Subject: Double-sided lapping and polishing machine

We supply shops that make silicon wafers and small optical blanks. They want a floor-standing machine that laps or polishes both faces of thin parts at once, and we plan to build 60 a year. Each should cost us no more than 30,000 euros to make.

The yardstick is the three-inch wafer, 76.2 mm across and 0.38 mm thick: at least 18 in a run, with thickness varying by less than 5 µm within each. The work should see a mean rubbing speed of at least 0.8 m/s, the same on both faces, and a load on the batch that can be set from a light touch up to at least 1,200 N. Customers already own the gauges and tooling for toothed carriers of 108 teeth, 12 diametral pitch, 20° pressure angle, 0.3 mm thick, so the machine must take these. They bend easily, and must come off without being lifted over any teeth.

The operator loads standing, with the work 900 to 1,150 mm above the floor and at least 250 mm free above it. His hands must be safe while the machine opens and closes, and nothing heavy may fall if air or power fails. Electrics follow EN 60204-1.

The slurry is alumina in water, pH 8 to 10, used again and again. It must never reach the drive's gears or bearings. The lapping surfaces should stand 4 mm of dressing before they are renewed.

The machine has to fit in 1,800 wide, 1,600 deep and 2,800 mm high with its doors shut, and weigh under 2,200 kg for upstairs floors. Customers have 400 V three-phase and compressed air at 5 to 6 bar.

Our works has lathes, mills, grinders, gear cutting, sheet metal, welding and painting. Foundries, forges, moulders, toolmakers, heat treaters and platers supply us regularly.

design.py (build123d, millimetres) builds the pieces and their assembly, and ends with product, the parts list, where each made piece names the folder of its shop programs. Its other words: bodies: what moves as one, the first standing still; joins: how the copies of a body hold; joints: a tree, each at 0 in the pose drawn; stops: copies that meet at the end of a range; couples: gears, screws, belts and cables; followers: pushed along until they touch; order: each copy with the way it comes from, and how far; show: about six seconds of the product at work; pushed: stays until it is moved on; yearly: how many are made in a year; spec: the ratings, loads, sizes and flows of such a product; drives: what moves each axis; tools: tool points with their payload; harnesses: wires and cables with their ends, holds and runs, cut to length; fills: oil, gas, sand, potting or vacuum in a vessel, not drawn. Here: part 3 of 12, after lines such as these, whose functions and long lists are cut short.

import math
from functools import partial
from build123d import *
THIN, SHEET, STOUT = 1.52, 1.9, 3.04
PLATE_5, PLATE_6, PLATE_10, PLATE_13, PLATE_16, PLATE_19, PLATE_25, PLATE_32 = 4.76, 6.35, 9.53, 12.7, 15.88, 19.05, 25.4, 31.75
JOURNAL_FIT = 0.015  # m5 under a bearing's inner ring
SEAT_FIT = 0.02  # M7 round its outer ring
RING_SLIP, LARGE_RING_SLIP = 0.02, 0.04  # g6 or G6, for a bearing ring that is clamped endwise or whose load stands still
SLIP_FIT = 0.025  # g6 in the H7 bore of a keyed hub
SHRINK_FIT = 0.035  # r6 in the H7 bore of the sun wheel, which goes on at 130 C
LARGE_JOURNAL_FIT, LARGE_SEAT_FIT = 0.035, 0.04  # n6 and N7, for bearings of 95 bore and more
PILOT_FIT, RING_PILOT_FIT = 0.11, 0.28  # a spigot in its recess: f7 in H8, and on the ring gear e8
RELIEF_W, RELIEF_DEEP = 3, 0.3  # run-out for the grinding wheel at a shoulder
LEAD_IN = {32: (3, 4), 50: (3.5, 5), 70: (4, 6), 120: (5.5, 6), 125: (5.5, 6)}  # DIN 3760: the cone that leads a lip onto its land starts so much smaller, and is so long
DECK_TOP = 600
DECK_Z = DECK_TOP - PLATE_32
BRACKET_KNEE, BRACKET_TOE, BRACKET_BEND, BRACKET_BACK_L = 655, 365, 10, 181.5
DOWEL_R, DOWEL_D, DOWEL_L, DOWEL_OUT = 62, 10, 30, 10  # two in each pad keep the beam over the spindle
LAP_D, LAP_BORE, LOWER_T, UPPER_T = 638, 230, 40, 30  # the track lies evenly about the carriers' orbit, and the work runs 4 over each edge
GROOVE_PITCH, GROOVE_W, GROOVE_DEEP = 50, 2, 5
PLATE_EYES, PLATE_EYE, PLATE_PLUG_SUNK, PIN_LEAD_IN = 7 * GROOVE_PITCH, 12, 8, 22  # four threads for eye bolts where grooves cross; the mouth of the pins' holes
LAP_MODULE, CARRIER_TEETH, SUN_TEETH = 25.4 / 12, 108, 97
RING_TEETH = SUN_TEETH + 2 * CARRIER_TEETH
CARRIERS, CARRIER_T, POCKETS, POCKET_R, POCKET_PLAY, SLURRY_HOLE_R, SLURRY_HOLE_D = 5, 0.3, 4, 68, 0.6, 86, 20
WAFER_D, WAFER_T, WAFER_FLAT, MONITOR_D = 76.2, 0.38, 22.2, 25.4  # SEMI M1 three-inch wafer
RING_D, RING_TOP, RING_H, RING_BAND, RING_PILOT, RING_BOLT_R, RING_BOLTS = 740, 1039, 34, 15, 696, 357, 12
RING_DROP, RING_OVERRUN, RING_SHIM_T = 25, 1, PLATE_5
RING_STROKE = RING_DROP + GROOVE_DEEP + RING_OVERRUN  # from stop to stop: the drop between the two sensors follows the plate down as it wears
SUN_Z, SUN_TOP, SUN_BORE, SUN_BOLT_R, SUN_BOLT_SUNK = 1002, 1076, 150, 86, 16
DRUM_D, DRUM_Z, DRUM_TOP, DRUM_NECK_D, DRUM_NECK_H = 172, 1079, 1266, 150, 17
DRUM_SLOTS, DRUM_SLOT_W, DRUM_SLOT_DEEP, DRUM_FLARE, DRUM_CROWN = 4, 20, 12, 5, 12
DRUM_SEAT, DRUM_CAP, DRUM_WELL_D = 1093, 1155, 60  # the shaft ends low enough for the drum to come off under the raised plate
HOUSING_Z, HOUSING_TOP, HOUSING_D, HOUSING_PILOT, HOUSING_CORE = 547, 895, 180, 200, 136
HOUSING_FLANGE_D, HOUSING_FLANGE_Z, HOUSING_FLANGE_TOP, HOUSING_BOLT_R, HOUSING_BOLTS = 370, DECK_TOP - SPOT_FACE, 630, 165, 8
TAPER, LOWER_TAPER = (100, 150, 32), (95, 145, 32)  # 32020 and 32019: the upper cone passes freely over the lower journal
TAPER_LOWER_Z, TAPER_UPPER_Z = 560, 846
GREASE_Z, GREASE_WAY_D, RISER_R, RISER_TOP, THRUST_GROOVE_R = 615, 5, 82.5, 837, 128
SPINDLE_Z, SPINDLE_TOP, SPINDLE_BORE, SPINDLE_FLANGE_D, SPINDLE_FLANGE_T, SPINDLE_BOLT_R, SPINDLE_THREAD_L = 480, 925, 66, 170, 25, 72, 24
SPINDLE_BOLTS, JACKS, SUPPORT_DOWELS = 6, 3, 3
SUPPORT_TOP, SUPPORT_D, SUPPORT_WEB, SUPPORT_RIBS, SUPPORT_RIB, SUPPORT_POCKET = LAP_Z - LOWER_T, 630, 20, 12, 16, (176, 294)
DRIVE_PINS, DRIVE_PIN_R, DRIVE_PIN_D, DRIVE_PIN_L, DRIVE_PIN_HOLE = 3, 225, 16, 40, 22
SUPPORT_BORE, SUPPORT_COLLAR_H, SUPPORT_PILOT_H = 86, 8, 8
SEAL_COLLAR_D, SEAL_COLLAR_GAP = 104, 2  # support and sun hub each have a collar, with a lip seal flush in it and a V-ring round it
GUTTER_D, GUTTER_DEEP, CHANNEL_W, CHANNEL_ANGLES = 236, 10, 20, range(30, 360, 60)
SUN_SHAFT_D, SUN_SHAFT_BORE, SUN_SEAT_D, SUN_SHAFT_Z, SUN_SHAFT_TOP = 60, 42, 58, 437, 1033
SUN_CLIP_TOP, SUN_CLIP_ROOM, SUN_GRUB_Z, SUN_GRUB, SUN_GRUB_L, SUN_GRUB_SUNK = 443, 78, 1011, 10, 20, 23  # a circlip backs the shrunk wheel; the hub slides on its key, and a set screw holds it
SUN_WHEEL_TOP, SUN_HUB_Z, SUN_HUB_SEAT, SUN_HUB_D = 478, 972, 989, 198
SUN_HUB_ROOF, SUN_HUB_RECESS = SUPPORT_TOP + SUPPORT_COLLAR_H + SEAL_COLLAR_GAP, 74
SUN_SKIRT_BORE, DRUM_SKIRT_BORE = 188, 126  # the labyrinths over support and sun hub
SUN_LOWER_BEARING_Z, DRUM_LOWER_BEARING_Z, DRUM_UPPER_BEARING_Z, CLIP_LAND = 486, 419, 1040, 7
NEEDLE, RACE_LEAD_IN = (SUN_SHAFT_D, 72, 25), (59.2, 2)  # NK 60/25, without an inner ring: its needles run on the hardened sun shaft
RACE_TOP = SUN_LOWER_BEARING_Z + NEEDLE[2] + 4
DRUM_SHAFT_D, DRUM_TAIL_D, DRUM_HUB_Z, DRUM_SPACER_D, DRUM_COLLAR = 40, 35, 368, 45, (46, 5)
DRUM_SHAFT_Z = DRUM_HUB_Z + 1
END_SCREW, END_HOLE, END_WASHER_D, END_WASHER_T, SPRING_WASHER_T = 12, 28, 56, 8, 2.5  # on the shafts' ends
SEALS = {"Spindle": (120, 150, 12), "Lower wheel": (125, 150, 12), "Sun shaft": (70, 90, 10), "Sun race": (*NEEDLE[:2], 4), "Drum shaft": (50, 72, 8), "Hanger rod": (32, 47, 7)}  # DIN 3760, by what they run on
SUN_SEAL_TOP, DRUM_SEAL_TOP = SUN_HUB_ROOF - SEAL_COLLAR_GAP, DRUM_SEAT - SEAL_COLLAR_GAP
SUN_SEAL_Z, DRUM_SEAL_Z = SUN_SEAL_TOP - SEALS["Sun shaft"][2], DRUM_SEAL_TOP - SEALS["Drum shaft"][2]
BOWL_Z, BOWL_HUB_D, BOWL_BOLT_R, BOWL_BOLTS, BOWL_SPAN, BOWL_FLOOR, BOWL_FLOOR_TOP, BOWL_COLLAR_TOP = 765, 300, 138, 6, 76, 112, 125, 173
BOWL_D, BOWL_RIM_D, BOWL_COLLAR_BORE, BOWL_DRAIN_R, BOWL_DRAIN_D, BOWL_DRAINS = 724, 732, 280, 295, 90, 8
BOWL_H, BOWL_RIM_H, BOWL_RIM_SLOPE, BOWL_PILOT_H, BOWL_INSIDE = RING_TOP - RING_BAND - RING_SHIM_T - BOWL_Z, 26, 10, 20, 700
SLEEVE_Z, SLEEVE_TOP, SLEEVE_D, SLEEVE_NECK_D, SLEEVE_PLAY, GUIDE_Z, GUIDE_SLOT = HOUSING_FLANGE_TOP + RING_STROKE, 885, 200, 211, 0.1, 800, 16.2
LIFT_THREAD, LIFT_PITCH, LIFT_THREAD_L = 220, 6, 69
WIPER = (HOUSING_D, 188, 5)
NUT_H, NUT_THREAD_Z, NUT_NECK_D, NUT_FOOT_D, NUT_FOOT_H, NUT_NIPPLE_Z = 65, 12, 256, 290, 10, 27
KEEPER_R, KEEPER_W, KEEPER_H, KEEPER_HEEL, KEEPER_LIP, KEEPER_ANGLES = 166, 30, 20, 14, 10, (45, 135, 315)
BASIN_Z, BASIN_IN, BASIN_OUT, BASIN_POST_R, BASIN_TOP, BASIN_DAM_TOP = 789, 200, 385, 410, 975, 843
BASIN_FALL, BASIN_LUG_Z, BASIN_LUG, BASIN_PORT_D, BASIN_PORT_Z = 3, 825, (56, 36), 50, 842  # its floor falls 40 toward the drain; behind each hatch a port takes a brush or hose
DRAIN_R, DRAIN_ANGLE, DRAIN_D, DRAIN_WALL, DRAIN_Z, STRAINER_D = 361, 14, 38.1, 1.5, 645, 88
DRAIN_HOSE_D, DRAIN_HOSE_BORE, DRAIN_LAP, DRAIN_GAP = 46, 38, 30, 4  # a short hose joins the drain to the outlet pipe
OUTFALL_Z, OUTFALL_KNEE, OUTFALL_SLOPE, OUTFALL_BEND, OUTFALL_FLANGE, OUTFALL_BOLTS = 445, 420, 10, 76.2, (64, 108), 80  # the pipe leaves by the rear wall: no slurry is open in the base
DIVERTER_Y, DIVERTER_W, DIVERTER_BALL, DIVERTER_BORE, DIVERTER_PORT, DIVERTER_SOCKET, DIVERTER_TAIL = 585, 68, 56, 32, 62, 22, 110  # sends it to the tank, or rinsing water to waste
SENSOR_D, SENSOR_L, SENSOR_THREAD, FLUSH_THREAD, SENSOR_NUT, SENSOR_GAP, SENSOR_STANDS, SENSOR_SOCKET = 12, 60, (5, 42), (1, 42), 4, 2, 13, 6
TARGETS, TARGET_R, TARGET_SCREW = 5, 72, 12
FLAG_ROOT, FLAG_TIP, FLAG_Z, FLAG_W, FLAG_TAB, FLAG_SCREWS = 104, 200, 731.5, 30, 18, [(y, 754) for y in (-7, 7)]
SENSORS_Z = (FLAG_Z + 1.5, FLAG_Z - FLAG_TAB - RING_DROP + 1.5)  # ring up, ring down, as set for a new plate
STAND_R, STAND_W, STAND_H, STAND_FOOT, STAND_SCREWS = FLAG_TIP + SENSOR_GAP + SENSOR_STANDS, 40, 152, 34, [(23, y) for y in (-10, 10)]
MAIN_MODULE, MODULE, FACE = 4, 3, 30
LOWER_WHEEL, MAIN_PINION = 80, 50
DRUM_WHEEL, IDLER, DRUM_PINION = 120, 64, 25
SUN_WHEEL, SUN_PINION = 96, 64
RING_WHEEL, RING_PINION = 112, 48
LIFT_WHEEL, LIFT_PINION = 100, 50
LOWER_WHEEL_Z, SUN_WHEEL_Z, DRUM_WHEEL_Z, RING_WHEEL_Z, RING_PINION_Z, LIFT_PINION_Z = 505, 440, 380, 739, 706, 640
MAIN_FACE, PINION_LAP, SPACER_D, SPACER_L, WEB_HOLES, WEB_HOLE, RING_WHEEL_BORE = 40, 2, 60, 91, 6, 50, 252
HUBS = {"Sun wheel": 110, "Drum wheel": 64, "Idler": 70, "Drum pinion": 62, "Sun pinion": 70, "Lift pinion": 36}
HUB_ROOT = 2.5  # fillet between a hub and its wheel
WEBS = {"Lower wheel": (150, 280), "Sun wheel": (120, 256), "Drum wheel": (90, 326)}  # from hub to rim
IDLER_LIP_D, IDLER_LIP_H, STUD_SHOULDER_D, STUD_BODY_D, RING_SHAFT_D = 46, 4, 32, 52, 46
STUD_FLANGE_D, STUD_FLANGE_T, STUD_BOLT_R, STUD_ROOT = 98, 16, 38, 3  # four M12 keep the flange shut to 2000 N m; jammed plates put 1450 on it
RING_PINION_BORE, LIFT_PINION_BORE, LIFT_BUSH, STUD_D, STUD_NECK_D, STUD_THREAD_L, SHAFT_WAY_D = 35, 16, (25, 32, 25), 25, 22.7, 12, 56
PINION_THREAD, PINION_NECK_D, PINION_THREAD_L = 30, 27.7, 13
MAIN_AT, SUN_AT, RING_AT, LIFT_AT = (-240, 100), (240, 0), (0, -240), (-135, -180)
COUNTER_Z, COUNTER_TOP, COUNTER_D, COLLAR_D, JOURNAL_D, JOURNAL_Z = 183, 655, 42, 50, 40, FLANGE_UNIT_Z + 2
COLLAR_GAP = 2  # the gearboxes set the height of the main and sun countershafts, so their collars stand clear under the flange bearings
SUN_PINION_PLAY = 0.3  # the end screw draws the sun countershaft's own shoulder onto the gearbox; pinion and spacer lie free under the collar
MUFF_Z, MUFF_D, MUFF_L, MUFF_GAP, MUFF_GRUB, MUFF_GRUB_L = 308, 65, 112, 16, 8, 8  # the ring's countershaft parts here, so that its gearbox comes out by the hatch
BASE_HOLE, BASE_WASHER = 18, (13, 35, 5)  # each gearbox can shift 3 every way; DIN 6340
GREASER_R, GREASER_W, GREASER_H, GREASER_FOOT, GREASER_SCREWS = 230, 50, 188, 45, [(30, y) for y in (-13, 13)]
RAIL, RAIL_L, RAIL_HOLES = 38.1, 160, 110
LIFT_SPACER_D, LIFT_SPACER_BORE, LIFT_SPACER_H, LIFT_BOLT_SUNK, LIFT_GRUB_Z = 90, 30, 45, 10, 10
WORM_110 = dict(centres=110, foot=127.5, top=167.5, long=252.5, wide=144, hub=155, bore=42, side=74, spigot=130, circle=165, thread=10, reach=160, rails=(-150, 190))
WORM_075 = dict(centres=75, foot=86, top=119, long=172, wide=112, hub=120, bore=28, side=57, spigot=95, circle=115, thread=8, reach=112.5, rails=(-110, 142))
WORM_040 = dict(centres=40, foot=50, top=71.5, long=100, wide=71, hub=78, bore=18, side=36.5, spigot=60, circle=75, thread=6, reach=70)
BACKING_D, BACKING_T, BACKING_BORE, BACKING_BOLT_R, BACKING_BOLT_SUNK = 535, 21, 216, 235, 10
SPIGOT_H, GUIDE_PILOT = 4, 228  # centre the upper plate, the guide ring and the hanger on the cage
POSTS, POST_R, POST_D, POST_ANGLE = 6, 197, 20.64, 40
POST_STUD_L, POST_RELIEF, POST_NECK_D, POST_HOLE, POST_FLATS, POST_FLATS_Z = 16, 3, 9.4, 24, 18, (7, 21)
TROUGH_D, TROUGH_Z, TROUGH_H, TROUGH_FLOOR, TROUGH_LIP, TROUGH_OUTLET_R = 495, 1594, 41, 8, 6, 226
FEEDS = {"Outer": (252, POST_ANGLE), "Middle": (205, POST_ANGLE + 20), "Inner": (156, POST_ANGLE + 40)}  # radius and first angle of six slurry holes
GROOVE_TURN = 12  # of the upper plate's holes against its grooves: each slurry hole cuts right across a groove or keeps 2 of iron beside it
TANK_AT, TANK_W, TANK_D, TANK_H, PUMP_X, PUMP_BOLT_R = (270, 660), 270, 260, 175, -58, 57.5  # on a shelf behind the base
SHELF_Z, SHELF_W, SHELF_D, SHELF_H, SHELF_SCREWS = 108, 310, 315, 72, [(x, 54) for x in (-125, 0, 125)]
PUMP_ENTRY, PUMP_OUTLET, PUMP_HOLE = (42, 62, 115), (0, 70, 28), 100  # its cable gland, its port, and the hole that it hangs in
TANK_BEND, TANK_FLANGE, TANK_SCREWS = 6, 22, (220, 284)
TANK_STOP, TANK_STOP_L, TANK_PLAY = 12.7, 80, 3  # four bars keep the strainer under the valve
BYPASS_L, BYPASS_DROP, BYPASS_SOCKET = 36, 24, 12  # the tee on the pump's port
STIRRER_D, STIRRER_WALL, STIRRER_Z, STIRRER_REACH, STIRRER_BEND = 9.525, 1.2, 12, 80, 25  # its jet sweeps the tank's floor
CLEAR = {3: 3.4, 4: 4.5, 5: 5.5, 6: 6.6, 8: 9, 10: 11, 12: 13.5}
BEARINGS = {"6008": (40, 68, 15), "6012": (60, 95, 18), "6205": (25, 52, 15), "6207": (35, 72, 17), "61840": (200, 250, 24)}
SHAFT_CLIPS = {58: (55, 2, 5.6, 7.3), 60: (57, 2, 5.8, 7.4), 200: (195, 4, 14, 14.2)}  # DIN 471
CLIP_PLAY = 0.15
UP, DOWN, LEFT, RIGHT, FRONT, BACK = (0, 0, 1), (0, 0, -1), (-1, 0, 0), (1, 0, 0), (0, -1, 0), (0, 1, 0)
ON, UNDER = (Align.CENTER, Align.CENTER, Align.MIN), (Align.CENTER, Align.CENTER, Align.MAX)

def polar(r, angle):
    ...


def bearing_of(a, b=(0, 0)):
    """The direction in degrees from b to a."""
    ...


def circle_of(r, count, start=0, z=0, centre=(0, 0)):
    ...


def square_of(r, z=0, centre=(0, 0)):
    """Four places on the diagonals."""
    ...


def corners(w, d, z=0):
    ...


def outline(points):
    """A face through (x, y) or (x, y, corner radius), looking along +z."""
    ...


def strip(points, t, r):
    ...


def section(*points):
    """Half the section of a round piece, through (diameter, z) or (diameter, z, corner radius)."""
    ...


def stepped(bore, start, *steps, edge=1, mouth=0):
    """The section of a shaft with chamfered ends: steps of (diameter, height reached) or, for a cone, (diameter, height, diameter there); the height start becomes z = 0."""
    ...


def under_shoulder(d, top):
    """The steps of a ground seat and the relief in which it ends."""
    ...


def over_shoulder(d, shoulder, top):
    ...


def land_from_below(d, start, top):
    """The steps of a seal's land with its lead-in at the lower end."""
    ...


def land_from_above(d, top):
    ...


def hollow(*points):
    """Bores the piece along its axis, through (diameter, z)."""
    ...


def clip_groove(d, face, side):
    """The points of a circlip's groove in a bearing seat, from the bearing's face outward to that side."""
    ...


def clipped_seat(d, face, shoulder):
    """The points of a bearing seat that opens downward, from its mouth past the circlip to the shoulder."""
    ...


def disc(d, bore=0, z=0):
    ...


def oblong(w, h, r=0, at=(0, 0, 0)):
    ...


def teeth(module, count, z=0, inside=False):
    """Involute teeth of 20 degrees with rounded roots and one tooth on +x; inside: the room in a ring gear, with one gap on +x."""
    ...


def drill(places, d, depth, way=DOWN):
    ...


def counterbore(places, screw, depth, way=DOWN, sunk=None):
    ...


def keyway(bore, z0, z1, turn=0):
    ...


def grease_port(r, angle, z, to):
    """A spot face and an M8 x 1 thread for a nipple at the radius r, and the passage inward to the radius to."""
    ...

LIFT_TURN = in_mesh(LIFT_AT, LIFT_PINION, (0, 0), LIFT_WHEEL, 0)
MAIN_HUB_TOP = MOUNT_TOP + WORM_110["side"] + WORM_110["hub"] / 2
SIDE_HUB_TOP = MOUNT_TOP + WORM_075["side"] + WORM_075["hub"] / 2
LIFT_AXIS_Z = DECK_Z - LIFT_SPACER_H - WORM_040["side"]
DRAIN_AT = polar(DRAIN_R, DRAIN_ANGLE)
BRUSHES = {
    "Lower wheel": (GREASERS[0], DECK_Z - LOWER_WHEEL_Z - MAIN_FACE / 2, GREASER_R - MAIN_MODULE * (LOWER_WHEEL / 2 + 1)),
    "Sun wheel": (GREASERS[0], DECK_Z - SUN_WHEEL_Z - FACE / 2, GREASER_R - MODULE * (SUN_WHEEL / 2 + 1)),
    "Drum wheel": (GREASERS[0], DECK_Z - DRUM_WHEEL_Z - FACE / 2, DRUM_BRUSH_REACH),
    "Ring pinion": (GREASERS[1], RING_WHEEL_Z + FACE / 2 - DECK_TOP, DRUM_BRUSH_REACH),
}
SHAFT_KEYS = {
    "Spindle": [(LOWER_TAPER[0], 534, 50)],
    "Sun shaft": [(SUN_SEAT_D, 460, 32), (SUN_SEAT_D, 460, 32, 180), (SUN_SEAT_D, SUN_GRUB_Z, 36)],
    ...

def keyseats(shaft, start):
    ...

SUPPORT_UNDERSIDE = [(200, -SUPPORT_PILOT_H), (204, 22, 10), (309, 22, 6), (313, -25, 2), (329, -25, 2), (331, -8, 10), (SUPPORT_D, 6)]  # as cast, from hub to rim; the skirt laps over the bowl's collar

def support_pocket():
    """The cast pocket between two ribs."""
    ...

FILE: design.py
def make_plate_support():
    """Screwed down flat on the spindle's ground flange: friction carries 970 N m, and three dowels take a jam."""
    top, seal, pocket = SUPPORT_TOP - SPINDLE_TOP, SEALS["Sun shaft"][1], support_pocket()
    gutter, collar = top - GUTTER_DEEP, top + SUPPORT_COLLAR_H
    with BuildPart() as part:
        revolve(section((SUPPORT_BORE, 0), (SPINDLE_FLANGE_D, 0), (SPINDLE_FLANGE_D, 1 - SUPPORT_PILOT_H), (SPINDLE_FLANGE_D + 2, -SUPPORT_PILOT_H), *SUPPORT_UNDERSIDE, (SUPPORT_D, top), (GUTTER_D, top), (GUTTER_D, gutter),
                        (SEAL_COLLAR_D, gutter), (SEAL_COLLAR_D, collar), (seal + 2, collar), (seal, collar - 1), (seal, SUN_SEAL_Z - SPINDLE_TOP), (SUPPORT_BORE, SUN_SEAL_Z - SPINDLE_TOP)), Axis.Z)
        with PolarLocations(0, SUPPORT_RIBS, 180 / SUPPORT_RIBS):
            add(pocket, mode=Mode.SUBTRACT)
        for angle in CHANNEL_ANGLES:  # slurry runs from the inner gutter to the rim
            extrude(Rot(0, 0, angle) * oblong((SUPPORT_D - GUTTER_D) / 2 + CHANNEL_W, CHANNEL_W, at=((SUPPORT_D + GUTTER_D) / 4, 0, gutter)), GUTTER_DEEP, mode=Mode.SUBTRACT)
        counterbore(circle_of(SPINDLE_BOLT_R, SPINDLE_BOLTS, 0, gutter), 10, gutter)
        drill(circle_of(SPINDLE_BOLT_R, JACKS, 180 / SPINDLE_BOLTS, gutter), 10, gutter)  # for screws that force it off its dowels
        drill(circle_of(SPINDLE_BOLT_R, SUPPORT_DOWELS, 90), DOWEL_D + 2 * SLIP_FIT, DOWEL_OUT + 3, UP)
        drill(circle_of(DRIVE_PIN_R, DRIVE_PINS, 0, top), DRIVE_PIN_D - SEAT_FIT, DRIVE_PIN_HOLE)
        drill(circle_of(DRIVE_PIN_R, DRIVE_PINS, 180 / DRIVE_PINS, top), 12, DRIVE_PIN_HOLE)  # for lifting eyes
    return part.part


GROOVES = LAP_D // GROOVE_PITCH


def lapping_plate(thick, face):
    """A ring of ductile iron with crossed grooves in the face at that height."""
    extrude(disc(LAP_D, LAP_BORE), thick)
    with BuildSketch(Plane.XY.offset(face)) as grooves:
        with GridLocations(GROOVE_PITCH, 0, GROOVES, 1):
            Rectangle(GROOVE_W, LAP_D)
        with GridLocations(0, GROOVE_PITCH, 1, GROOVES):
            Rectangle(LAP_D, GROOVE_W)
    extrude(grooves.sketch, GROOVE_DEEP, both=True, mode=Mode.SUBTRACT)


def make_lower_plate():
    """Four threads take eye bolts, or screws that jack it off its pins."""
    with BuildPart() as part:
        lapping_plate(LOWER_T, LOWER_T)
        drill(circle_of(DRIVE_PIN_R, DRIVE_PINS), DRIVE_PIN_D + 0.1, DRIVE_PIN_HOLE, UP)
        with Locations(*circle_of(DRIVE_PIN_R, DRIVE_PINS)):
            Cone(PIN_LEAD_IN / 2, 0, PIN_LEAD_IN / 2, align=ON, mode=Mode.SUBTRACT)
        drill(corners(PLATE_EYES, PLATE_EYES), PLATE_EYE, LOWER_T, UP)
    return part.part


def make_sun_shaft():
    """Hardened from the needles' race to the upper seal's land, which is also hard-chromed; its keyed ends stay soft."""
    seat, journal, (groove, thick, *_), bearing = SUN_SEAT_D - SLIP_FIT, SUN_SHAFT_D + JOURNAL_FIT, SHAFT_CLIPS[SUN_SHAFT_D], SPINDLE_TOP - BEARINGS["6012"][2]
    (end_groove, end_thick, *_), race = SHAFT_CLIPS[SUN_SEAT_D], SUN_SHAFT_D - RING_SLIP
    with BuildPart() as part:
        revolve(stepped(SUN_SHAFT_BORE, SUN_SHAFT_Z, (seat, SUN_CLIP_TOP - end_thick - CLIP_PLAY), (end_groove, SUN_CLIP_TOP), *under_shoulder(SUN_SEAT_D + SHRINK_FIT, SUN_WHEEL_TOP),
                        (RACE_LEAD_IN[0], SUN_WHEEL_TOP + RACE_LEAD_IN[1], race), (race, RACE_TOP),
                        (SUN_SHAFT_D - 1, bearing - 10), (journal, bearing - thick - CLIP_PLAY), (groove, bearing), *under_shoulder(journal, SPINDLE_TOP),
                        *land_from_above(SEALS["Sun shaft"][0], SUN_HUB_SEAT), *over_shoulder(seat, SUN_HUB_SEAT, SUN_SHAFT_TOP), mouth=1), Axis.Z)
        keyseats("Sun shaft", SUN_SHAFT_Z)
    return part.part


def make_sun_hub():
    """Its skirt laps over the support's collar, and its own collar reaches into the drum. It lifts off with its bearing and seal; the sun gear's four threads take a puller."""
    roof, foot, shelf, seat, top, lip = (z - SUN_HUB_Z for z in (SUN_HUB_ROOF, SUN_HUB_SEAT, SUN_Z, DRUM_UPPER_BEARING_Z, SUN_TOP, DRUM_SEAL_TOP))
    (_, outer, wide), seal, pilot = BEARINGS["6008"], SEALS["Drum shaft"][1], SUN_BORE - PILOT_FIT
    with BuildPart() as part:
        revolve(section((0, 0), (SUN_HUB_D, 0), (SUN_HUB_D, shelf), (pilot, shelf), (pilot, top - 1), (SUN_BORE - 2, top), (SEAL_COLLAR_D, top), (SEAL_COLLAR_D, lip), (0, lip)), Axis.Z)
        hollow((SUN_SKIRT_BORE, 0), (SUN_SKIRT_BORE, roof), (SUN_HUB_RECESS, roof), (SUN_HUB_RECESS, foot), (SUN_SEAT_D + 2, foot), (SUN_SEAT_D, foot + 1), (SUN_SEAT_D, seat - 2),
               (outer - 7, seat - 2), (outer - 7, seat), (outer - SEAT_FIT, seat), *clip_groove(outer, seat + wide, 1), (outer - SEAT_FIT, seat + wide + CLIP_LAND), (outer + 1, seat + wide + CLIP_LAND + 2),
               (outer + 1, DRUM_SEAL_Z - SUN_HUB_Z), (seal, DRUM_SEAL_Z - SUN_HUB_Z), (seal, lip - 1), (seal + 2, lip))
        keyway(SUN_SEAT_D, foot, seat)
        drill(square_of(SUN_BOLT_R, shelf), 8, shelf - roof)
        for d, depth in ((CLEAR[SUN_GRUB], SUN_GRUB_SUNK), (SUN_GRUB, (SUN_BORE - SUN_SEAT_D) / 2)):  # over the key; the sun gear covers it
            drill([(SUN_BORE / 2, 0, SUN_GRUB_Z - SUN_HUB_Z)], d, depth, LEFT)
    return part.part


def make_sun_gear():
    """Nitrided against the slurry and the carriers' edges."""
    high = SUN_TOP - SUN_Z
    with BuildPart() as part:
        extrude(teeth(LAP_MODULE, SUN_TEETH), high)
        plain_bore(SUN_BORE, 0, high)
        counterbore(square_of(SUN_BOLT_R, high), 8, high, sunk=SUN_BOLT_SUNK)
    return part.part


def make_drum_shaft():
    """The screw in its top draws drum, seal sleeve and upper bearing against the collar."""
    lower, (collar, collar_h) = DRUM_LOWER_BEARING_Z + BEARINGS["6207"][2], DRUM_COLLAR
    with BuildPart() as part:
        revolve(stepped(0, DRUM_SHAFT_Z, (DRUM_TAIL_D - SLIP_FIT, DRUM_LOWER_BEARING_Z), *under_shoulder(DRUM_TAIL_D + JOURNAL_FIT, lower), (DRUM_SHAFT_D - 1, DRUM_UPPER_BEARING_Z - collar_h),
                        (collar, DRUM_UPPER_BEARING_Z), *over_shoulder(DRUM_SHAFT_D - RING_SLIP, DRUM_UPPER_BEARING_Z, DRUM_CAP - 1)), Axis.Z)
        keyseats("Drum shaft", DRUM_SHAFT_Z)
        drill([(0, 0)], END_SCREW, END_HOLE, UP)
        drill([(0, 0, DRUM_CAP - 1 - DRUM_SHAFT_Z)], END_SCREW, END_HOLE)
    return part.part


SEAL_SLEEVE_Z = DRUM_UPPER_BEARING_Z + BEARINGS["6008"][2]


def make_seal_sleeve():
    """The land of the drum shaft's seal; the drum stands on it."""
    with BuildPart() as part:
        revolve(stepped(DRUM_SHAFT_D, SEAL_SLEEVE_Z, *land_from_below(SEALS["Drum shaft"][0], SEAL_SLEEVE_Z, DRUM_SEAT), edge=0.5, mouth=0.5), Axis.Z)
    return part.part


def make_drum_spacer():
    with BuildPart() as part:
        revolve(stepped(DRUM_TAIL_D, DRUM_WHEEL_Z + FACE, (DRUM_SPACER_D, DRUM_LOWER_BEARING_Z), edge=0.5, mouth=0.5), Axis.Z)
    return part.part


def drum_slot():
    """One wall of a slot, as (across, z) from below; it flares to lead the latch in."""
    w, top = DRUM_SLOT_W / 2, DRUM_TOP - DRUM_Z
    return [(w, DRUM_NECK_H), (w, top - DRUM_CROWN), (w + DRUM_FLARE, top)]


def make_drum():
    top, seat, cap = DRUM_TOP - DRUM_Z, DRUM_SEAT - DRUM_Z, DRUM_CAP - DRUM_Z
    slot = outline(drum_slot() + [(-w, z) for w, z in drum_slot()[::-1]])
    with BuildPart() as part:
        revolve(section((DRUM_SHAFT_D, seat + 1), (DRUM_SHAFT_D + 2, seat), (DRUM_SKIRT_BORE, seat), (DRUM_SKIRT_BORE, 0), (DRUM_NECK_D - 4, 0), (DRUM_NECK_D - 4, DRUM_NECK_H), (DRUM_D - 6, DRUM_NECK_H), (DRUM_D, DRUM_NECK_H + 3),
                        (DRUM_D, top - DRUM_CROWN), (DRUM_D - 20, top), (DRUM_WELL_D, top), (DRUM_WELL_D, cap), (DRUM_SHAFT_D, cap)), Axis.Z)
        for k in range(DRUM_SLOTS):
            extrude(Rot(0, 0, 360 * k / DRUM_SLOTS) * (Plane.YZ.offset(DRUM_D / 2 - DRUM_SLOT_DEEP) * slot), DRUM_SLOT_DEEP, mode=Mode.SUBTRACT)
        keyway(DRUM_SHAFT_D, seat, cap)
    return part.part


def make_end_washer():
    with BuildPart() as part:
        revolve(stepped(CLEAR[END_SCREW], 0, (END_WASHER_D, END_WASHER_T)), Axis.Z)
    return part.part


def make_carrier():
    with BuildPart() as part:
        extrude(teeth(LAP_MODULE, CARRIER_TEETH), CARRIER_T)
        drill(circle_of(POCKET_R, POCKETS), WAFER_D + POCKET_PLAY, CARRIER_T, UP)
        drill([(0, 0)], MONITOR_D + 0.3, CARRIER_T, UP)  # for a thickness monitor
        drill(circle_of(SLURRY_HOLE_R, POCKETS, 180 / POCKETS), SLURRY_HOLE_D, CARRIER_T, UP)  # slurry passes to the lower plate
    return part.part


# ---------------------------------------------------------------- ring gear and its lift


def make_ring_gear():
    with BuildPart() as part:
        revolve(stepped(LAP_D, 0, (RING_PILOT - RING_PILOT_FIT, RING_H - RING_BAND), (RING_D, RING_H)), Axis.Z)
        counterbore(circle_of(RING_BOLT_R, RING_BOLTS, 0, RING_H), 6, RING_BAND)
        extrude(teeth(LAP_MODULE, RING_TEETH, inside=True), RING_H, mode=Mode.SUBTRACT, clean=False)
    return part.part


def make_ring_shim():
    """Sets the height of the teeth, and keeps slurry out of the joint."""
    with BuildPart() as part:
        extrude(disc(RING_D, RING_PILOT + 0.5), RING_SHIM_T)
        drill(circle_of(RING_BOLT_R, RING_BOLTS), CLEAR[6], RING_SHIM_T, UP)
    return part.part


BOWL_UNDERSIDE = [(BOWL_HUB_D + 8, 8), (BOWL_HUB_D + 14, BOWL_FLOOR, 10), (430, BOWL_FLOOR, 8), (432, 73, 2), (448, 73, 2), (450, BOWL_FLOOR, 8)]  # as cast: the hub, and a skirt that laps over the basin's dam


def make_ring_bowl():
    """Carries the ring gear on two bearings round the lift sleeve, and is slung by its drain holes"""
    rim, (_, outer, wide), pilot = BOWL_H, BEARINGS["61840"], BOWL_HUB_D - PILOT_FIT
    seat = outer - LARGE_SEAT_FIT
    with BuildPart() as part:
        revolve(section((0, 0), (pilot, 0), (pilot, BOWL_UNDERSIDE[0][1]), *BOWL_UNDERSIDE, (BOWL_D, BOWL_FLOOR), (BOWL_D, rim - BOWL_RIM_H - BOWL_RIM_SLOPE), (BOWL_RIM_D, rim - BOWL_RIM_H), (BOWL_RIM_D, rim), (RING_PILOT + 2, rim), (RING_PILOT, rim - 1),
                        (RING_PILOT, rim - BOWL_PILOT_H), (BOWL_INSIDE, rim - BOWL_PILOT_H - BOWL_RIM_SLOPE), (BOWL_INSIDE, BOWL_FLOOR_TOP, 6), (BOWL_HUB_D, BOWL_FLOOR_TOP, 4), (BOWL_HUB_D, BOWL_COLLAR_TOP), (0, BOWL_COLLAR_TOP)), Axis.Z)
        hollow((outer + 2, 0), (seat, 1), (seat, wide), (outer - 10, wide), (outer - 10, BOWL_SPAN), (seat, BOWL_SPAN), (seat, BOWL_FLOOR - 2), (outer + 2, BOWL_FLOOR), (BOWL_COLLAR_BORE, BOWL_FLOOR), (BOWL_COLLAR_BORE, BOWL_COLLAR_TOP))
        drill(circle_of(BOWL_DRAIN_R, BOWL_DRAINS, 0, BOWL_FLOOR_TOP), BOWL_DRAIN_D, BOWL_FLOOR_TOP - BOWL_FLOOR)
        drill(circle_of(RING_BOLT_R, RING_BOLTS, RING_GEAR_TURN, rim), 6, 16)
        drill(circle_of(BOWL_BOLT_R, BOWL_BOLTS), 8, 18, UP)
    return part.part


RING_GEAR_TURN = 180 / RING_TEETH


SLEEVE_CLIP_Z = BOWL_Z + BOWL_SPAN + BEARINGS["61840"][2]


def guide_slot():
    """Its ends are the stops of the ring's lift."""
    return oblong(GUIDE_SLOT, RING_STROKE + GUIDE_SLOT - 0.1, GUIDE_SLOT / 2, (0, GUIDE_Z + RING_STROKE / 2 - SLEEVE_Z))


def make_lift_sleeve():
    journal, (groove, thick, *_) = SLEEVE_D - LARGE_RING_SLIP, SHAFT_CLIPS[SLEEVE_D]
    with BuildPart() as part:
        revolve(stepped(HOUSING_D, SLEEVE_Z, (LIFT_THREAD, SLEEVE_Z + LIFT_THREAD_L), (SLEEVE_NECK_D, BOWL_Z), (journal, SLEEVE_CLIP_Z), (groove, SLEEVE_CLIP_Z + thick + CLIP_PLAY), (journal, SLEEVE_TOP), edge=3, mouth=1), Axis.Z)
        drill([(0, 0, SLEEVE_TOP - SLEEVE_Z)], *WIPER[1:])
        extrude(Plane.YZ * guide_slot(), SLEEVE_D, both=True, mode=Mode.SUBTRACT)
        extrude(oblong(10, 60, at=(-FLAG_ROOT - 5, 0, FLAG_Z - SLEEVE_Z)), BOWL_Z - FLAG_Z, mode=Mode.SUBTRACT)  # flat for the sensors' flag
        drill([(-FLAG_ROOT, y, z - SLEEVE_Z) for y, z in FLAG_SCREWS], 5, 10, RIGHT)
    return part.part


def make_lift_flag():
    """Reaches out between lift nut and ring wheel to the two sensors"""
    reach = FLAG_TIP - FLAG_ROOT - STOUT
    with BuildPart() as part:
        extrude(Plane.XZ * strip([(0, BOWL_Z - FLAG_Z - 2), (0, 0), (reach, 0), (reach, -FLAG_TAB)], STOUT, 3), FLAG_W / 2, both=True)
        drill([(0, y, z - FLAG_Z) for y, z in FLAG_SCREWS], CLEAR[5], STOUT, RIGHT)
    return part.part


def make_sensor_stand():
    """Its slots set the heights at which the ring's lift stops, and let the sensors follow the plate's wear"""
    with BuildPart() as part:
        extrude(Plane.XZ * strip([(0, STAND_H), (0, 0), (STAND_FOOT, 0)], STOUT, 3), STAND_W / 2, both=True)
        for z in SENSORS_Z:
            extrude(Plane.YZ * oblong(SENSOR_D + 0.5, SENSOR_D + 8 + GROOVE_DEEP, SENSOR_D / 2 + 0.25, (0, z - GROOVE_DEEP / 2 - DECK_TOP)), STOUT, mode=Mode.SUBTRACT)
        drill(STAND_SCREWS, CLEAR[6], STOUT, UP)
    return part.part

def make_lift_nut():
    with BuildPart() as part:
        extrude(teeth(MODULE, LIFT_WHEEL, NUT_H - FACE), FACE)
        extrude(disc(NUT_NECK_D), NUT_H)
        extrude(disc(NUT_FOOT_D), NUT_FOOT_H)
        hollow((LIFT_THREAD + 4, 0), (LIFT_THREAD + 4, NUT_THREAD_Z), (LIFT_THREAD, NUT_THREAD_Z), (LIFT_THREAD, NUT_H))
        extrude(disc(2 * THRUST_GROOVE_R + 6, 2 * THRUST_GROOVE_R - 6), 1.5, mode=Mode.SUBTRACT)  # spreads grease over the thrust face
        grease_port(NUT_NECK_D / 2, -90, NUT_NIPPLE_Z, LIFT_THREAD / 2 - 1)  # opens into the thread, and is greased with the ring sunk
    return part.part


KEEPER_STEP = (NUT_FOOT_D / 2 - KEEPER_R + 0.3, NUT_FOOT_H + 0.2)  # the corner under which the nut's foot runs


def make_nut_keeper():
    x, z = KEEPER_STEP
    with BuildPart() as part:
        extrude(Plane.XZ * outline([(KEEPER_HEEL, 0), (KEEPER_HEEL, KEEPER_H), (x - KEEPER_LIP, KEEPER_H), (x - KEEPER_LIP, z), (x, z), (x, 0)]), KEEPER_W / 2, both=True)
        drill([(0, 0)], CLEAR[8], KEEPER_H, UP)
    return part.part


def make_lift_spacer():
    with BuildPart() as part:
        revolve(stepped(LIFT_SPACER_BORE, 0, (LIFT_SPACER_D, LIFT_SPACER_H)), Axis.Z)
        drill([(0, 0)], WORM_040["spigot"], 3, UP)
        drill(square_of(WORM_040["circle"] / 2), CLEAR[6], LIFT_SPACER_H, UP)
    return part.part


LIFT_SHAFT_Z = LIFT_AXIS_Z - WORM_040["hub"] / 2 + 1


def make_lift_shaft():
    with BuildPart() as part:
        revolve(stepped(0, LIFT_SHAFT_Z, (WORM_040["bore"] - SLIP_FIT, LIFT_AXIS_Z + WORM_040["hub"] / 2), (LIFT_BUSH[0] - 0.05, LIFT_PINION_Z), (LIFT_PINION_BORE - SLIP_FIT, HOUSING_FLANGE_TOP + NUT_H + PINION_LAP)), Axis.Z)
        keyseats("Lift shaft", LIFT_SHAFT_Z)
        drill([(0, 0)], 6, 16, UP)
    return part.part


# ---------------------------------------------------------------- gears and countershafts


def plain_bore(d, z0, z1):
    hollow((d + 2, z0), (d, z0 + 1), (d, z1 - 1), (d + 2, z1))


def keyed_bore(d, z0, z1):
    plain_bore(d, z0, z1)
    keyway(d, z0, z1)


def hub(d, root, end, edge=0.5):
    """Stands on a wheel's side at the height root, where it has a fillet."""
    revolve(section((0, root), (d + 2 * HUB_ROOT, root), (d, root, HUB_ROOT), (d, end - math.copysign(edge, end - root)), (d - 2 * edge, end), (0, end)), Axis.Z)


def web(nave, rim, face):
    """Thins a wheel between two diameters to half its face, and pierces it."""
    for z, floor in ((0, face / 4), (face, 3 * face / 4)):
        revolve(section((nave, z), (nave, floor, 5), (rim, floor, 5), (rim, z)), Axis.Z, mode=Mode.SUBTRACT)
    drill(circle_of((nave + rim) / 4, WEB_HOLES, 180 / WEB_HOLES), WEB_HOLE, face, UP)


def make_lower_wheel():
    """Its hub is the land of the housing's lower seal, and passes the lock nut's preload to the bearing."""
    high, land = TAPER_LOWER_Z - LOWER_WHEEL_Z, SEALS["Lower wheel"][0]
    less, long = LEAD_IN[land]
    with BuildPart() as part:
        extrude(teeth(MAIN_MODULE, LOWER_WHEEL), MAIN_FACE)
        revolve(section((0, MAIN_FACE), (land + 2 * HUB_ROOT, MAIN_FACE), (land, MAIN_FACE, HUB_ROOT), (land, high - long), (land - less, high), (0, high)), Axis.Z)
        keyed_bore(LOWER_TAPER[0], 0, high)
        web(*WEBS["Lower wheel"], MAIN_FACE)
    return part.part


def make_sun_wheel():
    """Shrunk on its shaft, and drawn off by the holes in its web. The drum shaft's lower bearing is pressed into its hub; above that is room to spread the sun shaft's circlip."""
    high, mouth, room, shoulder = (z - SUN_WHEEL_Z for z in (SUN_WHEEL_TOP, DRUM_LOWER_BEARING_Z - CLIP_LAND, SUN_SHAFT_Z, SUN_CLIP_TOP))
    outer = BEARINGS["6207"][1]
    with BuildPart() as part:
        extrude(teeth(MODULE, SUN_WHEEL), FACE)
        hub(HUBS["Sun wheel"], 0, mouth)
        hub(HUBS["Sun wheel"], FACE, high)
        hollow((outer + 2, mouth), (outer - SEAT_FIT, mouth + 1), (outer - SEAT_FIT, room), (SUN_CLIP_ROOM, room), (SUN_CLIP_ROOM, shoulder), (SUN_SEAT_D, shoulder), (SUN_SEAT_D, high - 0.5), (SUN_SEAT_D + 0.6, high))
        for turn in (0, 180):
            keyway(SUN_SEAT_D, shoulder, high, turn)
        web(*WEBS["Sun wheel"], FACE)
    return part.part


def make_drum_wheel():
    with BuildPart() as part:
        extrude(teeth(MODULE, DRUM_WHEEL), FACE)
        hub(HUBS["Drum wheel"], 0, DRUM_HUB_Z - DRUM_WHEEL_Z)
        keyed_bore(DRUM_TAIL_D, DRUM_HUB_Z - DRUM_WHEEL_Z, FACE)
        keyway(DRUM_TAIL_D, DRUM_HUB_Z - DRUM_WHEEL_Z, FACE, 180)
        web(*WEBS["Drum wheel"], FACE)
    return part.part


def make_ring_wheel():
    with BuildPart() as part:
        extrude(teeth(MODULE, RING_WHEEL), FACE)
        drill([(0, 0)], RING_WHEEL_BORE, FACE, UP)
        drill([(0, 0, BOWL_Z - RING_WHEEL_Z)], BOWL_HUB_D, FACE, UP)
        counterbore(circle_of(BOWL_BOLT_R, BOWL_BOLTS), 8, FACE, UP)
    return part.part


def make_idler():
    with BuildPart() as part:
        extrude(teeth(MODULE, IDLER), FACE)
        hub(HUBS["Idler"], 0, -CLIP_LAND)
        hub(HUBS["Idler"], FACE, FACE + IDLER_LIP_H)
        hollow(*clipped_seat(BEARINGS["6205"][1], 0, FACE), (IDLER_LIP_D, FACE), (IDLER_LIP_D, FACE + IDLER_LIP_H))
    return part.part


def pinion(module, count, face, bore, hub_d=0, hub_h=0):
    """Teeth above a hub, on a keyed bore."""
    extrude(teeth(module, count, hub_h), face + 2 * PINION_LAP)
    if hub_h:
        hub(hub_d, hub_h, 0)
    keyed_bore(bore, 0, hub_h + face + 2 * PINION_LAP)


def make_main_pinion():
    with BuildPart() as part:
        pinion(MAIN_MODULE, MAIN_PINION, MAIN_FACE, COUNTER_D)
        drill(circle_of(TARGET_R, TARGETS, 0, MAIN_FACE + 2 * PINION_LAP), TARGET_SCREW, 22)
    return part.part


def make_drum_pinion():
    with BuildPart() as part:
        pinion(MODULE, DRUM_PINION, FACE, COUNTER_D, HUBS["Drum pinion"], DRUM_WHEEL_Z - PINION_LAP - MAIN_HUB_TOP)
    return part.part


def make_sun_pinion():
    with BuildPart() as part:
        pinion(MODULE, SUN_PINION, FACE, COUNTER_D, HUBS["Sun pinion"], SUN_WHEEL_Z - PINION_LAP - SIDE_HUB_TOP - SPACER_L)
    return part.part


def make_ring_pinion():
    """Wide enough to stay in mesh over the ring's whole lift."""
    with BuildPart() as part:
        pinion(MODULE, RING_PINION, FACE + RING_STROKE, RING_PINION_BORE)
    return part.part


def make_lift_pinion():
    with BuildPart() as part:
        pinion(MODULE, LIFT_PINION, FACE, LIFT_PINION_BORE, HUBS["Lift pinion"], HOUSING_FLANGE_TOP + NUT_H - FACE - PINION_LAP - LIFT_PINION_Z)
        drill([(0, 0, LIFT_GRUB_Z)], 6, HUBS["Lift pinion"] / 2, (*polar(1, bearing_of(LIFT_AT) - LIFT_TURN), 0))
    return part.part


def make_pinion_spacer():
    with BuildPart() as part:
        revolve(stepped(COUNTER_D, 0, (SPACER_D, SPACER_L), mouth=1), Axis.Z)
        keyway(COUNTER_D, 0, SPACER_L)
    return part.part


COUNTER_TAIL = under_shoulder(WORM_075["bore"] - SLIP_FIT, SIDE_HUB_TOP)
COUNTER_HEAD = [(COLLAR_D, JOURNAL_Z - COLLAR_GAP), *over_shoulder(JOURNAL_D + JOURNAL_FIT, JOURNAL_Z - COLLAR_GAP, COUNTER_TOP)]


def make_main_countershaft():
    with BuildPart() as part:
        revolve(stepped(0, COUNTER_Z, *under_shoulder(COUNTER_D - SLIP_FIT, LOWER_WHEEL_Z + MAIN_FACE + PINION_LAP), *COUNTER_HEAD), Axis.Z)
        keyseats("Main countershaft", COUNTER_Z)
        drill([(0, 0)], END_SCREW, END_HOLE, UP)
    return part.part


def make_sun_countershaft():
    with BuildPart() as part:
        revolve(stepped(0, COUNTER_Z, *COUNTER_TAIL, *under_shoulder(COUNTER_D - SLIP_FIT, SUN_WHEEL_Z + FACE + PINION_LAP + SUN_PINION_PLAY), *COUNTER_HEAD), Axis.Z)
        keyseats("Sun countershaft", COUNTER_Z)
        drill([(0, 0)], END_SCREW, END_HOLE, UP)
    return part.part


RING_PINION_TOP = RING_PINION_Z + FACE + RING_STROKE + 2 * PINION_LAP
PINION_THREAD_Z = RING_PINION_TOP - 1 + RELIEF_W


RING_STUB_TOP, RING_SHAFT_Z = (MUFF_Z + (MUFF_L + s * MUFF_GAP) / 2 for s in (-1, 1))
MUFF_GRUBS_Z = SHAFT_KEYS["Ring stub shaft"][1][1], SHAFT_KEYS["Ring countershaft"][0][1]


def make_ring_stub_shaft():
    with BuildPart() as part:
        revolve(stepped(0, COUNTER_Z, *COUNTER_TAIL, (COLLAR_D, MUFF_Z), *over_shoulder(COUNTER_D - SLIP_FIT, MUFF_Z, RING_STUB_TOP)), Axis.Z)
        keyseats("Ring stub shaft", COUNTER_Z)
        drill([(0, 0)], END_SCREW, END_HOLE, UP)
    return part.part


def make_muff_coupling():
    """Slides up the countershaft to free the stub shaft; a set screw bears on each key."""
    with BuildPart() as part:
        revolve(stepped(COUNTER_D, 0, (MUFF_D, MUFF_L), mouth=1), Axis.Z)
        keyway(COUNTER_D, 0, MUFF_L)
        drill([(MUFF_D / 2, 0, z - MUFF_Z) for z in MUFF_GRUBS_Z], MUFF_GRUB, (MUFF_D - COUNTER_D) / 2, LEFT)
    return part.part


def make_ring_countershaft():
    with BuildPart() as part:
        revolve(stepped(0, RING_SHAFT_Z, *under_shoulder(COUNTER_D - SLIP_FIT, RING_SHAFT_Z + MUFF_L + RELIEF_W), (RING_SHAFT_D, JOURNAL_Z),
                        *over_shoulder(JOURNAL_D + JOURNAL_FIT, JOURNAL_Z, COUNTER_TOP), (JOURNAL_D - 0.2, RING_PINION_Z),
                        *over_shoulder(RING_PINION_BORE - SLIP_FIT, RING_PINION_Z, RING_PINION_TOP - 1), (PINION_NECK_D, PINION_THREAD_Z), (PINION_THREAD, PINION_THREAD_Z + PINION_THREAD_L)), Axis.Z)
        keyseats("Ring countershaft", RING_SHAFT_Z)
    return part.part


IDLER_STUD_Z = DRUM_WHEEL_Z - 14


def make_idler_stud():
    """Hangs under the deck by its flange."""
    flange = DECK_Z - STUD_FLANGE_T
    with BuildPart() as part:
        revolve(stepped(0, IDLER_STUD_Z, (STUD_D, IDLER_STUD_Z + STUD_THREAD_L), (STUD_NECK_D, IDLER_STUD_Z + STUD_THREAD_L + RELIEF_W), (STUD_D - RING_SLIP, DRUM_WHEEL_Z + FACE),
                        (STUD_SHOULDER_D, DRUM_WHEEL_Z + FACE + 2 * IDLER_LIP_H), (STUD_BODY_D, flange - STUD_ROOT), (STUD_BODY_D, flange, STUD_BODY_D + 2 * STUD_ROOT),
                        (STUD_FLANGE_D, DECK_Z), (STUD_D - SLIP_FIT, DECK_Z + SPIGOT_H)), Axis.Z)
        drill(circle_of(STUD_BOLT_R, 4, 0, DECK_Z - IDLER_STUD_Z), 12, STUD_FLANGE_T)
    return part.part


def gearbox_base(box):
    """A plate under a gearbox's side face. Its screws are tightened last, when the turning countershaft has drawn the gearbox into line with the self-aligning bearing on the deck."""
    left, right = box["rails"]
    extrude(oblong(right - left + 44, RAIL_L, 8, ((left + right) / 2, 0)), PLATE_16)
    drill([(0, 0)], box["spigot"] + 0.5, PLATE_16, UP)
    drill(square_of(box["circle"] / 2), CLEAR[box["thread"]], PLATE_16, UP)
    drill([(x, s * RAIL_HOLES / 2) for x in box["rails"] for s in (-1, 1)], BASE_HOLE, PLATE_16, UP)


def make_main_drive_base():
    with BuildPart() as part:
        gearbox_base(WORM_110)
    return part.part


def make_side_drive_base():
    with BuildPart() as part:
        gearbox_base(WORM_075)
    return part.part


def make_lubricator_bracket():
    """One hangs under the deck behind the three wheels, and one stands before the ring pinion."""
    with BuildPart() as part:
        extrude(Plane.XZ * strip([(0, GREASER_H), (0, 0), (GREASER_FOOT, 0)], PLATE_5, 5), GREASER_W / 2, both=True)
        drill([(0, 0, z) for _, z, _ in BRUSHES.values()], CLEAR[12], PLATE_5, RIGHT)
        drill(GREASER_SCREWS, CLEAR[6], PLATE_5, UP)
    return part.part


# ---------------------------------------------------------------- slurry basin and tank


BASIN_TILT = Rot(-BASIN_FALL, 0, 0)  # the drain lies toward +y
BASIN_BED = Plane(BASIN_TILT * Pos(0, 0, SHEET))
DRAIN_TOP = BASIN_Z + 0.75 * SHEET - DRAIN_R * math.tan(math.radians(BASIN_FALL))


def make_basin_floor():
    with BuildPart() as part:
        extrude(disc(2 * (BASIN_OUT + 4), 2 * (BASIN_IN - 6)), SHEET)
        drill([(0, DRAIN_R / math.cos(math.radians(BASIN_FALL)))], DRAIN_D + 0.3, SHEET, UP)
    return part.part


def basin_wall(r, top):
    """An upright hoop whose lower edge follows the sloping floor."""
    extrude(disc(2 * r, 2 * (r - SHEET), top - BASIN_Z), -r)
    split(bisect_by=BASIN_BED)


def make_basin_outer_wall():
    with BuildPart() as part:
        basin_wall(BASIN_OUT, BASIN_TOP)
        drill([(BASIN_OUT, 0, BASIN_PORT_Z - BASIN_Z)], BASIN_PORT_D, 2 * BASIN_OUT, LEFT)
    return part.part


def make_basin_inner_wall():
    with BuildPart() as part:
        basin_wall(BASIN_IN, BASIN_DAM_TOP)
    return part.part


def make_basin_lug():
    with BuildPart() as part:
        extrude(oblong(*BASIN_LUG, 10, (BASIN_POST_R - 14, 0)), PLATE_5)
        drill([(0, 0)], 2 * BASIN_OUT, PLATE_5, UP)
        drill([(BASIN_POST_R, 0)], CLEAR[10], PLATE_5, UP)
    return part.part


def make_drain_pipe():
    with BuildPart() as part:
        extrude(disc(DRAIN_D, DRAIN_D - 2 * DRAIN_WALL), DRAIN_TOP - DRAIN_Z)
    return part.part


OUTFALL_RUN = OUTFALL_KNEE - DRAIN_AT[1]
OUTFALL_LINE = [(0, DRAIN_Z - DRAIN_GAP - OUTFALL_Z), (0, OUTFALL_RUN * math.tan(math.radians(OUTFALL_SLOPE))), (OUTFALL_RUN, 0), (DIVERTER_Y - DIVERTER_PORT + DIVERTER_SOCKET - DRAIN_AT[1], 0)]


def make_outlet_pipe():
    with BuildPart() as part:
        with BuildLine(Plane.YZ) as path:
            FilletPolyline(*OUTFALL_LINE, radius=OUTFALL_BEND)
        sweep(disc(DRAIN_D, DRAIN_D - 2 * DRAIN_WALL, OUTFALL_LINE[0][1]), path.line)
    return part.part


def make_outlet_flange():
    with BuildPart() as part:
        extrude(oblong(*OUTFALL_FLANGE, 12), PLATE_10)
        drill([(0, 0)], DRAIN_D + 0.3, PLATE_10, UP)
        drill([(0, s * OUTFALL_BOLTS / 2) for s in (-1, 1)], 8, PLATE_10, UP)
    return part.part


def post(high):
    """A post of bright bar with an M12 stud below, an M10 hole above and spanner flats."""
    low, top = POST_FLATS_Z
    revolve(Pos(0, 0, -POST_STUD_L) * stepped(0, -POST_STUD_L, (12, -POST_RELIEF), (POST_NECK_D, 0), (POST_D, high)), Axis.Z)
    drill([(0, 0, high)], 10, POST_HOLE)
    with Locations(*[(0, s * (POST_FLATS / 2 + 2), low) for s in (-1, 1)]):
        Box(POST_D, 4, top - low, align=ON, mode=Mode.SUBTRACT)


def make_basin_post():
    with BuildPart() as part:
        post(BASIN_LUG_Z - DECK_TOP)
    return part.part


def make_tank_trough():
    w = TANK_W / 2
    with BuildPart() as part:
        extrude(Plane.XZ * strip([(-w, TANK_H), (-w, 0), (w, 0), (w, TANK_H)], SHEET, TANK_BEND), TANK_D / 2 - SHEET, both=True)
    return part.part


def make_tank_end():
    """The bridge lies on its flange, whose holes locate it."""
    w, fold = TANK_W / 2, TANK_H - 2 * TANK_BEND
    with BuildPart() as part:
        extrude(outline([(-w, fold), (-w, 0, TANK_BEND + SHEET), (w, 0, TANK_BEND + SHEET), (w, fold)]), SHEET)
        extrude(Plane.YZ * strip([(fold, 0), (TANK_H, 0), (TANK_H, SHEET + TANK_FLANGE)], SHEET, 2), w, both=True)
        drill([(x, TANK_H, y + SHEET - TANK_D / 2) for x, y, _ in corners(*TANK_SCREWS) if y > 0], CLEAR[6], SHEET, FRONT)
    return part.part


def make_tank_shelf():
    with BuildPart() as part:
        extrude(Plane.YZ * strip([(0, SHELF_H), (0, 0), (SHELF_D, 0)], PLATE_6, BRACKET_BEND), SHELF_W / 2, both=True)
        drill([(x, 0, z) for x, z in SHELF_SCREWS], CLEAR[8], PLATE_6, BACK)
    return part.part


def make_tank_stop():
    with BuildPart() as part:
        Box(TANK_STOP, TANK_STOP_L, TANK_STOP, align=ON)
    return part.part


STRAINER_AT, STIRRER_AT = (DRAIN_AT[0] - TANK_AT[0], DIVERTER_Y - TANK_AT[1]), (PUMP_X, PUMP_OUTLET[1] + BYPASS_L / 2)
STIRRER_H = TANK_H + PLATE_6 + PUMP_OUTLET[2] - BYPASS_DROP + BYPASS_SOCKET - STIRRER_Z


def make_pump_bridge():
    """Lies on the tank with pump and strainer, and lifts off; the tips of its four screws are its locating pins."""
    with BuildPart() as part:
        extrude(oblong(TANK_W, TANK_D + 2 * TANK_FLANGE, 5), PLATE_6)
        drill([(PUMP_X, 0)], PUMP_HOLE, PLATE_6, UP)
        drill(square_of(PUMP_BOLT_R, centre=(PUMP_X, 0)), 6, PLATE_6, UP)
        drill([STRAINER_AT], STRAINER_D + 0.6, PLATE_6, UP)
        drill([STIRRER_AT], CLEAR[10], PLATE_6, UP)
        drill(corners(*TANK_SCREWS), 6, PLATE_6, UP)
    return part.part


def make_stirring_pipe():
    """Leads a part of the pump's flow back along the floor, so that the abrasive doesn't settle."""
    with BuildPart() as part:
        with BuildLine(Plane.XZ) as path:
            FilletPolyline((0, STIRRER_H), (0, 0), (-STIRRER_REACH, 0), radius=STIRRER_BEND)
        sweep(disc(STIRRER_D, STIRRER_D - 2 * STIRRER_WALL, STIRRER_H), path.line)
    return part.part


# ---------------------------------------------------------------- upper plate, cage and hanger

FEED_HOLES = [p for r, start in FEEDS.values() for p in circle_of(r, POSTS, start)]
UPPER_FEED_HOLES = [p for r, start in FEEDS.values() for p in circle_of(r, POSTS, start + GROOVE_TURN)]
TROUGH_HOLES = [p for _, start in FEEDS.values() for p in circle_of(TROUGH_OUTLET_R, POSTS, start)]
UPPER_BOLT_ANGLE = POST_ANGLE + 30


def spigot(d, bore):
    """Stands below z = 0, with a lead-in for a bore of the diameter d."""
    revolve(section((bore, -SPIGOT_H), (d - 2, -SPIGOT_H), (d - PILOT_FIT, 1 - SPIGOT_H), (d - PILOT_FIT, 0), (bore, 0)), Axis.Z)


def make_upper_plate():
    with BuildPart() as part:
        lapping_plate(UPPER_T, 0)
        drill(UPPER_FEED_HOLES, 8, UPPER_T, UP)
        drill(circle_of(BACKING_BOLT_R, POSTS, UPPER_BOLT_ANGLE + GROOVE_TURN, UPPER_T), 10, 19)
    return part.part
